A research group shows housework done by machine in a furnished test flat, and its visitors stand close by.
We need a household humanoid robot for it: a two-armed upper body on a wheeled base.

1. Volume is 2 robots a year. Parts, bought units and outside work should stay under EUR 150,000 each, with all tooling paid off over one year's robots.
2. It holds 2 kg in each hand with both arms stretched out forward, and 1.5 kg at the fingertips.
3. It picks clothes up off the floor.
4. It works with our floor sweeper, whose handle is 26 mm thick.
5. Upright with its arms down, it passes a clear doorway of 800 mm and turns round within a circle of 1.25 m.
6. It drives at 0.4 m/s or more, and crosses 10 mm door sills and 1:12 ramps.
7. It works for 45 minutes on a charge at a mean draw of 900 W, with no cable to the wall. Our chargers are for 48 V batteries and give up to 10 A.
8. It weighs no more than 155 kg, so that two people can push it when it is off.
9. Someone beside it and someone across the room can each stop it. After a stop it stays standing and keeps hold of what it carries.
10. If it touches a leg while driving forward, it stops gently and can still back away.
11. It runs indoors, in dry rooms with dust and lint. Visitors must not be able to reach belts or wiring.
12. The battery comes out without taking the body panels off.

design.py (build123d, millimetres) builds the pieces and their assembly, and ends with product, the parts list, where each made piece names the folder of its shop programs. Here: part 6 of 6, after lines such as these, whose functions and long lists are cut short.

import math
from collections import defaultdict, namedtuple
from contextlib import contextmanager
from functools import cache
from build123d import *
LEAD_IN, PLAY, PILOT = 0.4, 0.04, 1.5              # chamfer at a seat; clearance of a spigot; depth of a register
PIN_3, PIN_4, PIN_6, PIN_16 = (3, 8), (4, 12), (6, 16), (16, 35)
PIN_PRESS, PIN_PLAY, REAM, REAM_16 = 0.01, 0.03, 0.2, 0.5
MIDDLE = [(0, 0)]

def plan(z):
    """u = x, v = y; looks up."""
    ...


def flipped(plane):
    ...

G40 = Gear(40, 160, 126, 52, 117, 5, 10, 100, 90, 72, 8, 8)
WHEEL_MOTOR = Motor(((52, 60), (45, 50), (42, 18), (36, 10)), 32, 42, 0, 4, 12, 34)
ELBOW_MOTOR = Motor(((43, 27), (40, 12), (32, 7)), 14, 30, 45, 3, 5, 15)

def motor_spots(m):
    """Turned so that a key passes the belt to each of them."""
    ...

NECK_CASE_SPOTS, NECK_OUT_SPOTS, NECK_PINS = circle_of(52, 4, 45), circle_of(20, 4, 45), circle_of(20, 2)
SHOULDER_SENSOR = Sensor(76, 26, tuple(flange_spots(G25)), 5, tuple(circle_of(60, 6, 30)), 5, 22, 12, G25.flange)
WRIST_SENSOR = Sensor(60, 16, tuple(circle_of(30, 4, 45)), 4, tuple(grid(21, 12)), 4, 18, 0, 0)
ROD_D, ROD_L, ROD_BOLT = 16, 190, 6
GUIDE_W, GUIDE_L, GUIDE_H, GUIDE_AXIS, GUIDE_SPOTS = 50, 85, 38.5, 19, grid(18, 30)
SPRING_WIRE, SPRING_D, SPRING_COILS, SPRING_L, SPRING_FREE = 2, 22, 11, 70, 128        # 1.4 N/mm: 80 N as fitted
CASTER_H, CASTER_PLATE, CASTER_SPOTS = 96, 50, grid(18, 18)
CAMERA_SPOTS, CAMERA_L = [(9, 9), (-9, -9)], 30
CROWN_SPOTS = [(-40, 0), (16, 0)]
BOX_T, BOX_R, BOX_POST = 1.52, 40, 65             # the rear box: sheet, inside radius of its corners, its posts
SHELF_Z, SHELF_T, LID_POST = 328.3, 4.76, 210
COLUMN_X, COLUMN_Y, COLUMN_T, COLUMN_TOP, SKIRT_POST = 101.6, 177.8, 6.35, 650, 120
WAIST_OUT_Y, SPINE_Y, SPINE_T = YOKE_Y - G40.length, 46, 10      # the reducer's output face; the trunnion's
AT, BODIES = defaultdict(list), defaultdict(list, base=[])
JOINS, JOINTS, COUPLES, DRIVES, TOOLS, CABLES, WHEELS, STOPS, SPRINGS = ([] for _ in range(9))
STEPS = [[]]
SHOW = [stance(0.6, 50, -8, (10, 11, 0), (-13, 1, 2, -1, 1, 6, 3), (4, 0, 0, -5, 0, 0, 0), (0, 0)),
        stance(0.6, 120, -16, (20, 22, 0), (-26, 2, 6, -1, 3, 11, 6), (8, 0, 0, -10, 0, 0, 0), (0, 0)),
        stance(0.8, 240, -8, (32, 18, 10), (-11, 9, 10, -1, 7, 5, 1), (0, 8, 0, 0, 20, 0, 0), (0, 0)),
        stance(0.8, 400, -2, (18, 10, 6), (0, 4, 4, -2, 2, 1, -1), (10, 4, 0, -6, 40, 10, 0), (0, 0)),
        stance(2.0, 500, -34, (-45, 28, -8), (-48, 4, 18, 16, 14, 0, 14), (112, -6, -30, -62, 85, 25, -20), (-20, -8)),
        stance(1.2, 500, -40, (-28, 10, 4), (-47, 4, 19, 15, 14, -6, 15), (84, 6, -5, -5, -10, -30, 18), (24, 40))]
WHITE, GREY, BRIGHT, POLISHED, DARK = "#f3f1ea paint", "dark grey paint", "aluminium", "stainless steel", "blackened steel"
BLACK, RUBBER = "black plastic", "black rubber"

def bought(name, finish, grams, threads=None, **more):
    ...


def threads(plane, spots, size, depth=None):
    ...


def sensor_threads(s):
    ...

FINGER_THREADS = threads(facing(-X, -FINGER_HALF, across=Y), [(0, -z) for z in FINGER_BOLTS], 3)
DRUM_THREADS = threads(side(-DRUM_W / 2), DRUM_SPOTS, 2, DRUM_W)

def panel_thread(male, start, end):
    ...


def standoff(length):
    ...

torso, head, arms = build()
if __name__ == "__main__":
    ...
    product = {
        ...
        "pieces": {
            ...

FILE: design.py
            "Elbow motor": bought("flat brushless motor 90 W 48 V, 0.16 N m rated, with 3.3 V SSI multi-turn encoder without battery and 24 V spring brake 0.2 N m", BLACK, 240, threads(plan(0), motor_spots(ELBOW_MOTOR), ELBOW_MOTOR.bolt)),
            "Elbow motor shaft": bought("flat brushless motor 90 W 48 V, 0.16 N m rated, with 3.3 V SSI multi-turn encoder without battery and 24 V spring brake 0.2 N m", POLISHED, 5),
            "Wheel motor": bought("brushless gear motor 150 W 48 V, planetary 26:1, 6 N m rated and 9 peak at its shaft, with encoder and 24 V spring brake 0.15 N m", BLACK, 1515, threads(plan(0), motor_spots(WHEEL_MOTOR), WHEEL_MOTOR.bolt)),
            "Wheel motor shaft": bought("brushless gear motor 150 W 48 V, planetary 26:1, 6 N m rated and 9 peak at its shaft, with encoder and 24 V spring brake 0.15 N m", POLISHED, 45),
            "Wheel motor pulley": bought("toothed pulley GT3 5 mm pitch, 20 teeth", BRIGHT, 30),
            "Wheel pulley": bought("toothed pulley GT3 5 mm pitch, 60 teeth", BRIGHT, 270),
            "Wheel belt": bought("toothed belt GT3 5 mm pitch, 450 long, 15 wide", RUBBER, 25),
            "Waist motor pulley": bought("toothed pulley GT3 5 mm pitch, 22 teeth", BRIGHT, 32),
            "Waist pulley": bought("toothed pulley GT3 5 mm pitch, 44 teeth", BRIGHT, 150),
            "Waist belt": bought("toothed belt GT3 5 mm pitch, 450 long, 15 wide", RUBBER, 25),
            "Elbow motor pulley": bought("toothed pulley GT3 3 mm pitch, 18 teeth", BRIGHT, 4),
            "Elbow pulley": bought("toothed pulley GT3 3 mm pitch, 36 teeth", BRIGHT, 16),
            "Elbow belt": bought("toothed belt GT3 3 mm pitch, 210 long, 6 wide", RUBBER, 4),
            "Wrist pulley": bought("toothed pulley AT5, 32 teeth", BRIGHT, 42),
            "Wrist belt": bought("toothed belt AT5, 330 long, 9 wide, steel cord", RUBBER, 11),
            "Bearing 6801 outer ring": {"bought": "BEARING 6801"},
            "Bearing 6801 inner ring": {"bought": "BEARING 6801"},
            "Bearing 6802 outer ring": {"bought": "BEARING 6802"},
            "Bearing 6802 inner ring": {"bought": "BEARING 6802"},
            "Bearing 6803 outer ring": {"bought": "BEARING 6803"},
            "Bearing 6803 inner ring": {"bought": "BEARING 6803"},
            "Bearing 6805 outer ring": {"bought": "BEARING 6805"},
            "Bearing 6805 inner ring": {"bought": "BEARING 6805"},
            "Neck actuator": bought("DC gear motor 20 W 24 V, planetary 150:1, with 3.3 V analogue angle sensor and ball-bearing output", BLACK, 240),
            "Neck actuator output": bought("DC gear motor 20 W 24 V, planetary 150:1, with 3.3 V analogue angle sensor and ball-bearing output", POLISHED, 50, threads(plan(0), NECK_OUT_SPOTS, 3)),
            "Finger motor": bought("DC gear motor 6 W 24 V, planetary and self-locking worm 420:1, with 3.3 V analogue angle sensor", BLACK, 48, FINGER_THREADS),
            "Finger motor output": bought("DC gear motor 6 W 24 V, planetary and self-locking worm 420:1, with 3.3 V analogue angle sensor", "brass", 12, DRUM_THREADS),
            "Thumb motor": bought("DC gear motor 6 W 24 V, planetary and self-locking worm 840:1, with 3.3 V analogue angle sensor", BLACK, 48, FINGER_THREADS),
            "Thumb motor output": bought("DC gear motor 6 W 24 V, planetary and self-locking worm 840:1, with 3.3 V analogue angle sensor", "brass", 12, DRUM_THREADS),
            "Shoulder force sensor": bought("six-axis force sensor 1000 N, 100 N m, hollow, 9 to 60 V, CAN", "#3a5f9e paint", 380, sensor_threads(SHOULDER_SENSOR)),
            "Wrist force sensor": bought("six-axis force sensor 200 N, 12 N m, 9 to 60 V, CAN", "#3a5f9e paint", 130, sensor_threads(WRIST_SENSOR)),
            "Axle key": bought("parallel key DIN 6885 A 8 x 7 x 28", POLISHED, 11),
            "Axle washer": bought("shaft end washer 8.4 x 30 x 3", POLISHED, 15),
            "Rod washer": bought("large washer ISO 7093 M6, 6.4 x 18 x 1.6", "zinc steel", 2.8),
            "Shelf washer": bought("large washer ISO 7093 M3, 3.2 x 9 x 0.8", "zinc steel", 0.35),
            "Guide rod": bought("hardened and ground shaft 16 h6 x 190, one end tapped M6", POLISHED, 297, threads(flipped(plan(0)), MIDDLE, ROD_BOLT)),
            "Guide block": bought("long linear ball bearing in a block, SC16LUU", BRIGHT, 390, threads(flipped(plan(0)), GUIDE_SPOTS, 5)),
            "Wheel spring": bought(f"compression spring {SPRING_WIRE} x {SPRING_D}, free length {SPRING_FREE}, {SPRING_COILS} active coils, ground ends", DARK, 21, material="spring steel"),
            "Tyre": bought("solid rubber tyre 280 x 32", RUBBER, 520, material="rubber"),
            "Caster plate": bought("spring-loaded swivel caster 72 mm, 96 high at 100 N, 30 N/mm, urethane tread", DARK, 170, threads(plan(CASTER_H), CASTER_SPOTS, 5, 6)),
            "Caster fork": bought("spring-loaded swivel caster 72 mm, 96 high at 100 N, 30 N/mm, urethane tread", DARK, 190),
            "Caster wheel": bought("spring-loaded swivel caster 72 mm, 96 high at 100 N, 30 N/mm, urethane tread", RUBBER, 120),
            "Front caster plate": bought("swivel caster 60 mm, 96 high, rated 900 N, urethane tread", DARK, 170, threads(plan(CASTER_H), CASTER_SPOTS, 5, 6)),
            "Front caster fork": bought("swivel caster 60 mm, 96 high, rated 900 N, urethane tread", DARK, 170),
            "Front caster wheel": bought("swivel caster 60 mm, 96 high, rated 900 N, urethane tread", RUBBER, 90),
            "Battery": bought("NiMH battery pack 48 V 21 Ah (1008 Wh) with handle, thermistor, and a fuse behind each of its two sockets, 15 A at the one for charging", "#30343a plastic", 22000),
            "Computer": bought("fanless box computer 24 V 60 W with CAN and FireWire", BRIGHT, 2300),
            "Servo amplifier": bought("servo amplifier 48 V, 15 A rated, 30 A peak, CAN, with limit inputs, and a brake output that has its own 24 V input", "#2d4f8a paint", 380),
            "Converter": bought("DC/DC converter 48 V to 24 V 400 W, with fused outputs", BRIGHT, 800),
            "Contactor": bought("DC contactor 48 V 80 A, coil 24 V 4 W, with timed precharge and mirror contacts", BLACK, 260),
            "Fuse block": bought("eight-way blade fuse block 58 V with return bar and signal terminals: 20, 15, 15, 15, 7.5, 7.5, 7.5 and 3 A", BLACK, 160),
            "Fuse holder": bought("two-way fuse holder with 58 V fuses of 50 and 10 A", BLACK, 60),
            "Charge fuse holder": bought("fuse holder with 15 A 58 V fuse and blocking diode", BLACK, 60),
            "Arm fuse": bought("in-line holder with 7.5 A 58 V mini blade fuse, and through terminals for return and CAN", BLACK, 9),
            "Brake chopper": bought("shunt regulator, on at 60 V, with 4 ohm resistor, 900 W peak and 50 W mean", BRIGHT, 280),
            "Safety relay": bought("two-channel safety relay 24 V, with monitored reset, feedback loop and contacts delayed by 0.5 s", "yellow plastic", 240),
            "Radio stop": bought("wireless emergency stop receiver 24 V, two channels, with its hand-held button", "yellow plastic", 160),
            "Laser scanner": bought("laser scanner 180 deg, 24 V 20 W, with mounting bracket", BLACK, 4500),
            "Sonar": bought("ultrasonic range sensor 24 V", "#1d2a24 plastic", 25),
            "Bumper": bought("rubber safety edge with normally closed contact chain and end caps", RUBBER, 420, material="rubber"),
            "Face camera": bought("board camera with lens, FireWire, 24 V 1.5 W", BLACK, 45, threads(flipped(plan(0)), [(u, -v) for u, v in CAMERA_SPOTS], 2)),
            "All-round camera": bought("omnidirectional camera, FireWire, 24 V 3 W", BLACK, 260, threads(flipped(plan(0)), CROWN_SPOTS, 3)),
            "Stop button": bought("emergency stop button 22 mm, two channels", "red plastic", 60, [panel_thread(True, 0, -20)]),
            "Main switch": bought("key-operated load switch 22 mm, 60 V 10 A", BLACK, 70, [panel_thread(True, 0, -20)]),
            "Charge socket": bought("panel socket 22 mm, 48 V 16 A", POLISHED, 40, [panel_thread(True, 0, -20)]),
            "Reset button": bought("push button 22 mm, 24 V", "blue plastic", 30, [panel_thread(True, 0, -20)]),
            "Release button": bought("guarded push button 22 mm, latching, 24 V 10 A", BLACK, 35, [panel_thread(True, 0, -20)]),
            "Panel nut": bought("panel nut M22 x 1", BLACK, 4, [panel_thread(False, 0, 5)]),
            "Lid post": standoff(LID_POST),
            "Box post": standoff(BOX_POST),
            "Skirt post": standoff(SKIRT_POST),
            "Sweeper grip": bought("floor sweeper", RUBBER, 70, prop=True, material="rubber"),
            "Sweeper pole": bought("floor sweeper", BRIGHT, 125, prop=True),
            "Sweeper battery": bought("floor sweeper", BLACK, 220, prop=True),
            "Sweeper neck": bought("floor sweeper", BLACK, 50, prop=True),
            "Sweeper head": bought("floor sweeper", "#45474a plastic", 520, prop=True),
            "Tapping screw": {"bought": "TAPPING 2.9x9.5"},
            "Clinch nut": {"bought": "CLINCH M3"},
            "Dowel 3x8": {"bought": "ISO2338 3x8"},
            "Dowel 4x12": {"bought": "ISO2338 4x12"},
            "Dowel 6x16": {"bought": "ISO2338 6x16"},
            "Dowel 16x35": {"bought": "ISO2338 16x35"},
            "Button screw M3x6 with lock patch": {"bought": "ISO7380 M3x6"},
            "Button screw M3x8 with lock patch": {"bought": "ISO7380 M3x8"},
            "Button screw M3x10 with lock patch": {"bought": "ISO7380 M3x10"},
            "Button screw M4x8 with lock patch": {"bought": "ISO7380 M4x8"},
            "Cap screw M2x8 with lock patch": {"bought": "ISO4762 M2x8"},
            "Cap screw M2x10 with lock patch": {"bought": "ISO4762 M2x10"},
            "Cap screw M2x20 with lock patch": {"bought": "ISO4762 M2x20"},
            "Cap screw M3x8 with lock patch": {"bought": "ISO4762 M3x8"},
            "Cap screw M3x10 with lock patch": {"bought": "ISO4762 M3x10"},
            "Cap screw M3x12 with lock patch": {"bought": "ISO4762 M3x12"},
            "Cap screw M3x35 with lock patch": {"bought": "ISO4762 M3x35"},
            "Cap screw M3x50 with lock patch": {"bought": "ISO4762 M3x50"},
            "Cap screw M3x55 with lock patch": {"bought": "ISO4762 M3x55"},
            "Cap screw M3x60 with lock patch": {"bought": "ISO4762 M3x60"},
            "Cap screw M3x65 with lock patch": {"bought": "ISO4762 M3x65"},
            "Cap screw M4x8 with lock patch": {"bought": "ISO4762 M4x8"},
            "Cap screw M4x10 with lock patch": {"bought": "ISO4762 M4x10"},
            "Cap screw M4x12 with lock patch": {"bought": "ISO4762 M4x12"},
            "Cap screw M4x16 with lock patch": {"bought": "ISO4762 M4x16"},
            "Cap screw M5x10 with lock patch": {"bought": "ISO4762 M5x10"},
            "Cap screw M5x12 with lock patch": {"bought": "ISO4762 M5x12"},
            "Cap screw M5x16 with lock patch": {"bought": "ISO4762 M5x16"},
            "Cap screw M5x20 with lock patch": {"bought": "ISO4762 M5x20"},
            "Cap screw M6x12 with lock patch": {"bought": "ISO4762 M6x12"},
            "Cap screw M6x20 with lock patch": {"bought": "ISO4762 M6x20"},
            "Cap screw M8x16 with lock patch": {"bought": "ISO4762 M8x16"},
            "Cap screw M8x20 with lock patch": {"bought": "ISO4762 M8x20"},
        },
        "bodies": BODIES,
        "joins": JOINS,
        "joints": JOINTS,
        "stops": STOPS,
        "springs": SPRINGS,
        "couples": COUPLES,
        "drives": DRIVES,
        "tools": TOOLS,
        "rolls": {"along": [1, 0, 0], "wheels": WHEELS},
        # Each power cable holds both poles; nothing returns through the frame. Contacts go into their plugs' housings after threading.
        # 48 V for the drives, 50 A: NiMH pack (fused inside), fuse holder, two contactors in series and the fuse block (9 mm cables). From there:
        #   20, 7.5 and 7.5 A: a servo amplifier each for the waist motor (400 W) and the wheel motors (150 W), with their brakes and
        #   encoders, by a 7 mm hybrid cable. The 24 V for the wheels' brakes comes from the converter, the waist's through the safety relay.
        #   15 A for each arm, which takes 11.6 A with all its drives at their rated torque and speed: a 5 mm feed through the waist, then
        #   a bus of 48 V and CAN from board to board, on plugs for 17 A. Its seven motors (150, 150, 90, 90, 30, 30, 30 W): a servo board
        #   each, by a motor lead and a lead to the 3.3 V encoder and the 24 V brake. Boards of shoulder pitch and roll lie on the torso's
        #   webs, of the upper twist in the upper arm, of elbow and forearm twist at the elbow, and of wrist pitch and yaw in the wrist.
        #   7.5 A in the upper arm, for the 5.6 A of all that lies beyond it. The bus ends at two bridge boards on the palm (six finger
        #   motors, 6 W) and the wrist's force sensor. Its ETFE cores are 1.5 and 1.3 mm2 behind 15 A (5 and 4.5 mm cables), 0.75 and
        #   0.5 mm2 behind 7.5 A (4 and 3.5 mm). The boards fuse the thinner leads: 2 A at a bridge board's outlet, 0.5 A at a brake's.
        #   That outlet is a plug of four contacts, so that the bus's plug of six doesn't go into it.
        #   3 A: the torso's bridge board (three neck motors, 20 W), and from it a Y-lead to the shoulders' force sensors.
        #   Each bridge board makes its own 24 V from 17 V up, and holds each motor to 1 A. It reads that rail, and shorts a motor that
        #   drives it up; two clamps hold it under 30 V, and take the 1.2 J of a sinking head.
        #   7.5 A: the brake chopper, which stays on the drives' side of the contactors, and burns what they give back above 60 V.
        # 48 V for the logic, 10 A: fuse holder, key switch and converter (5 mm). Its 24 V, 16 A: two computers, safety relay with the
        #   radio stop, stop board, laser scanner, sonars and cameras (3 and 4 mm).
        # Charging, 10 A: socket, 15 A fuse with a diode that keeps the socket's pins dead, and the pack's own socket (5 mm, cores of 1.5 mm2).
        # Stop: the button on the skirt's back and the hand-held radio button open both channels of the safety relay. The drives have 0.5 s to come
        #   to rest and set their brakes, then it drops both contactors, whose mirror contacts it watches, and stays off until it is reset.
        #   Brakes hold wheels, waist and arms, and worms the fingers, so a load stays in the hand; only the neck sinks.
        #   The computer reads this state on the stop board, and can drop the coils through it.
        # Bumper: it bars only forward drive, at the wheel amplifiers' limit inputs, so that the robot keeps its load and can back off.
        #   With anything within 0.5 m of the scanner, speed is held to 0.1 m/s, from which it stops in 4 mm of the edge's 20.
        # Release: with both contactors open, its button feeds 24 V through their mirror contacts to the fuse block. It latches, so that
        #   one helper can go to the hands. The fingers then open slowly, and the wheels' brakes, so that the robot can be pushed. An arm's
        #   brakes open only while its shoulder's force sensor feels that it is carried. The waist's brake has no supply then, and holds.
        # Each cable that passes a joint is at least 6 mm longer than its way at the worst end of the ranges. The slack lies in loops: in the
        #   top of the upper arm for the shoulder's roll, in the elbow, above the wrist's cross, in the hand, and in the head.
        # Data: CAN from the first computer to the stop board and the amplifiers, and to the fuse block, where it joins the feeds of arms
        #   and neck; FireWire from the second to the five cameras.
        "cables": CABLES,
        "order": STEPS[0],
        "show": SHOW,
        # The waist is lined up on a mandrel and screwed tight; then the dowel holes are reamed through plates and column, and the plates' opened to a slip fit.
        "tolerances": {"together": [["Yoke plate left", "Column"], ["Yoke plate right", "Column"]],
                       "Spine left": {"features": [{"at": [G40.flange_pcd / 2, WAIST_OUT_Y - PILOT, 0], "d": PIN_6[0] + PIN_PLAY, "size": "H7", "position": 0.03},
                                                   {"at": [0, WAIST_OUT_Y + PILOT / 2, 0], "d": G40.flange + PLAY, "size": "H7", "position": 0.03}]}},
        "spec": {"grams": 138000, "volts": 48, "watts": 900, "run_hours": 0.75},
    }
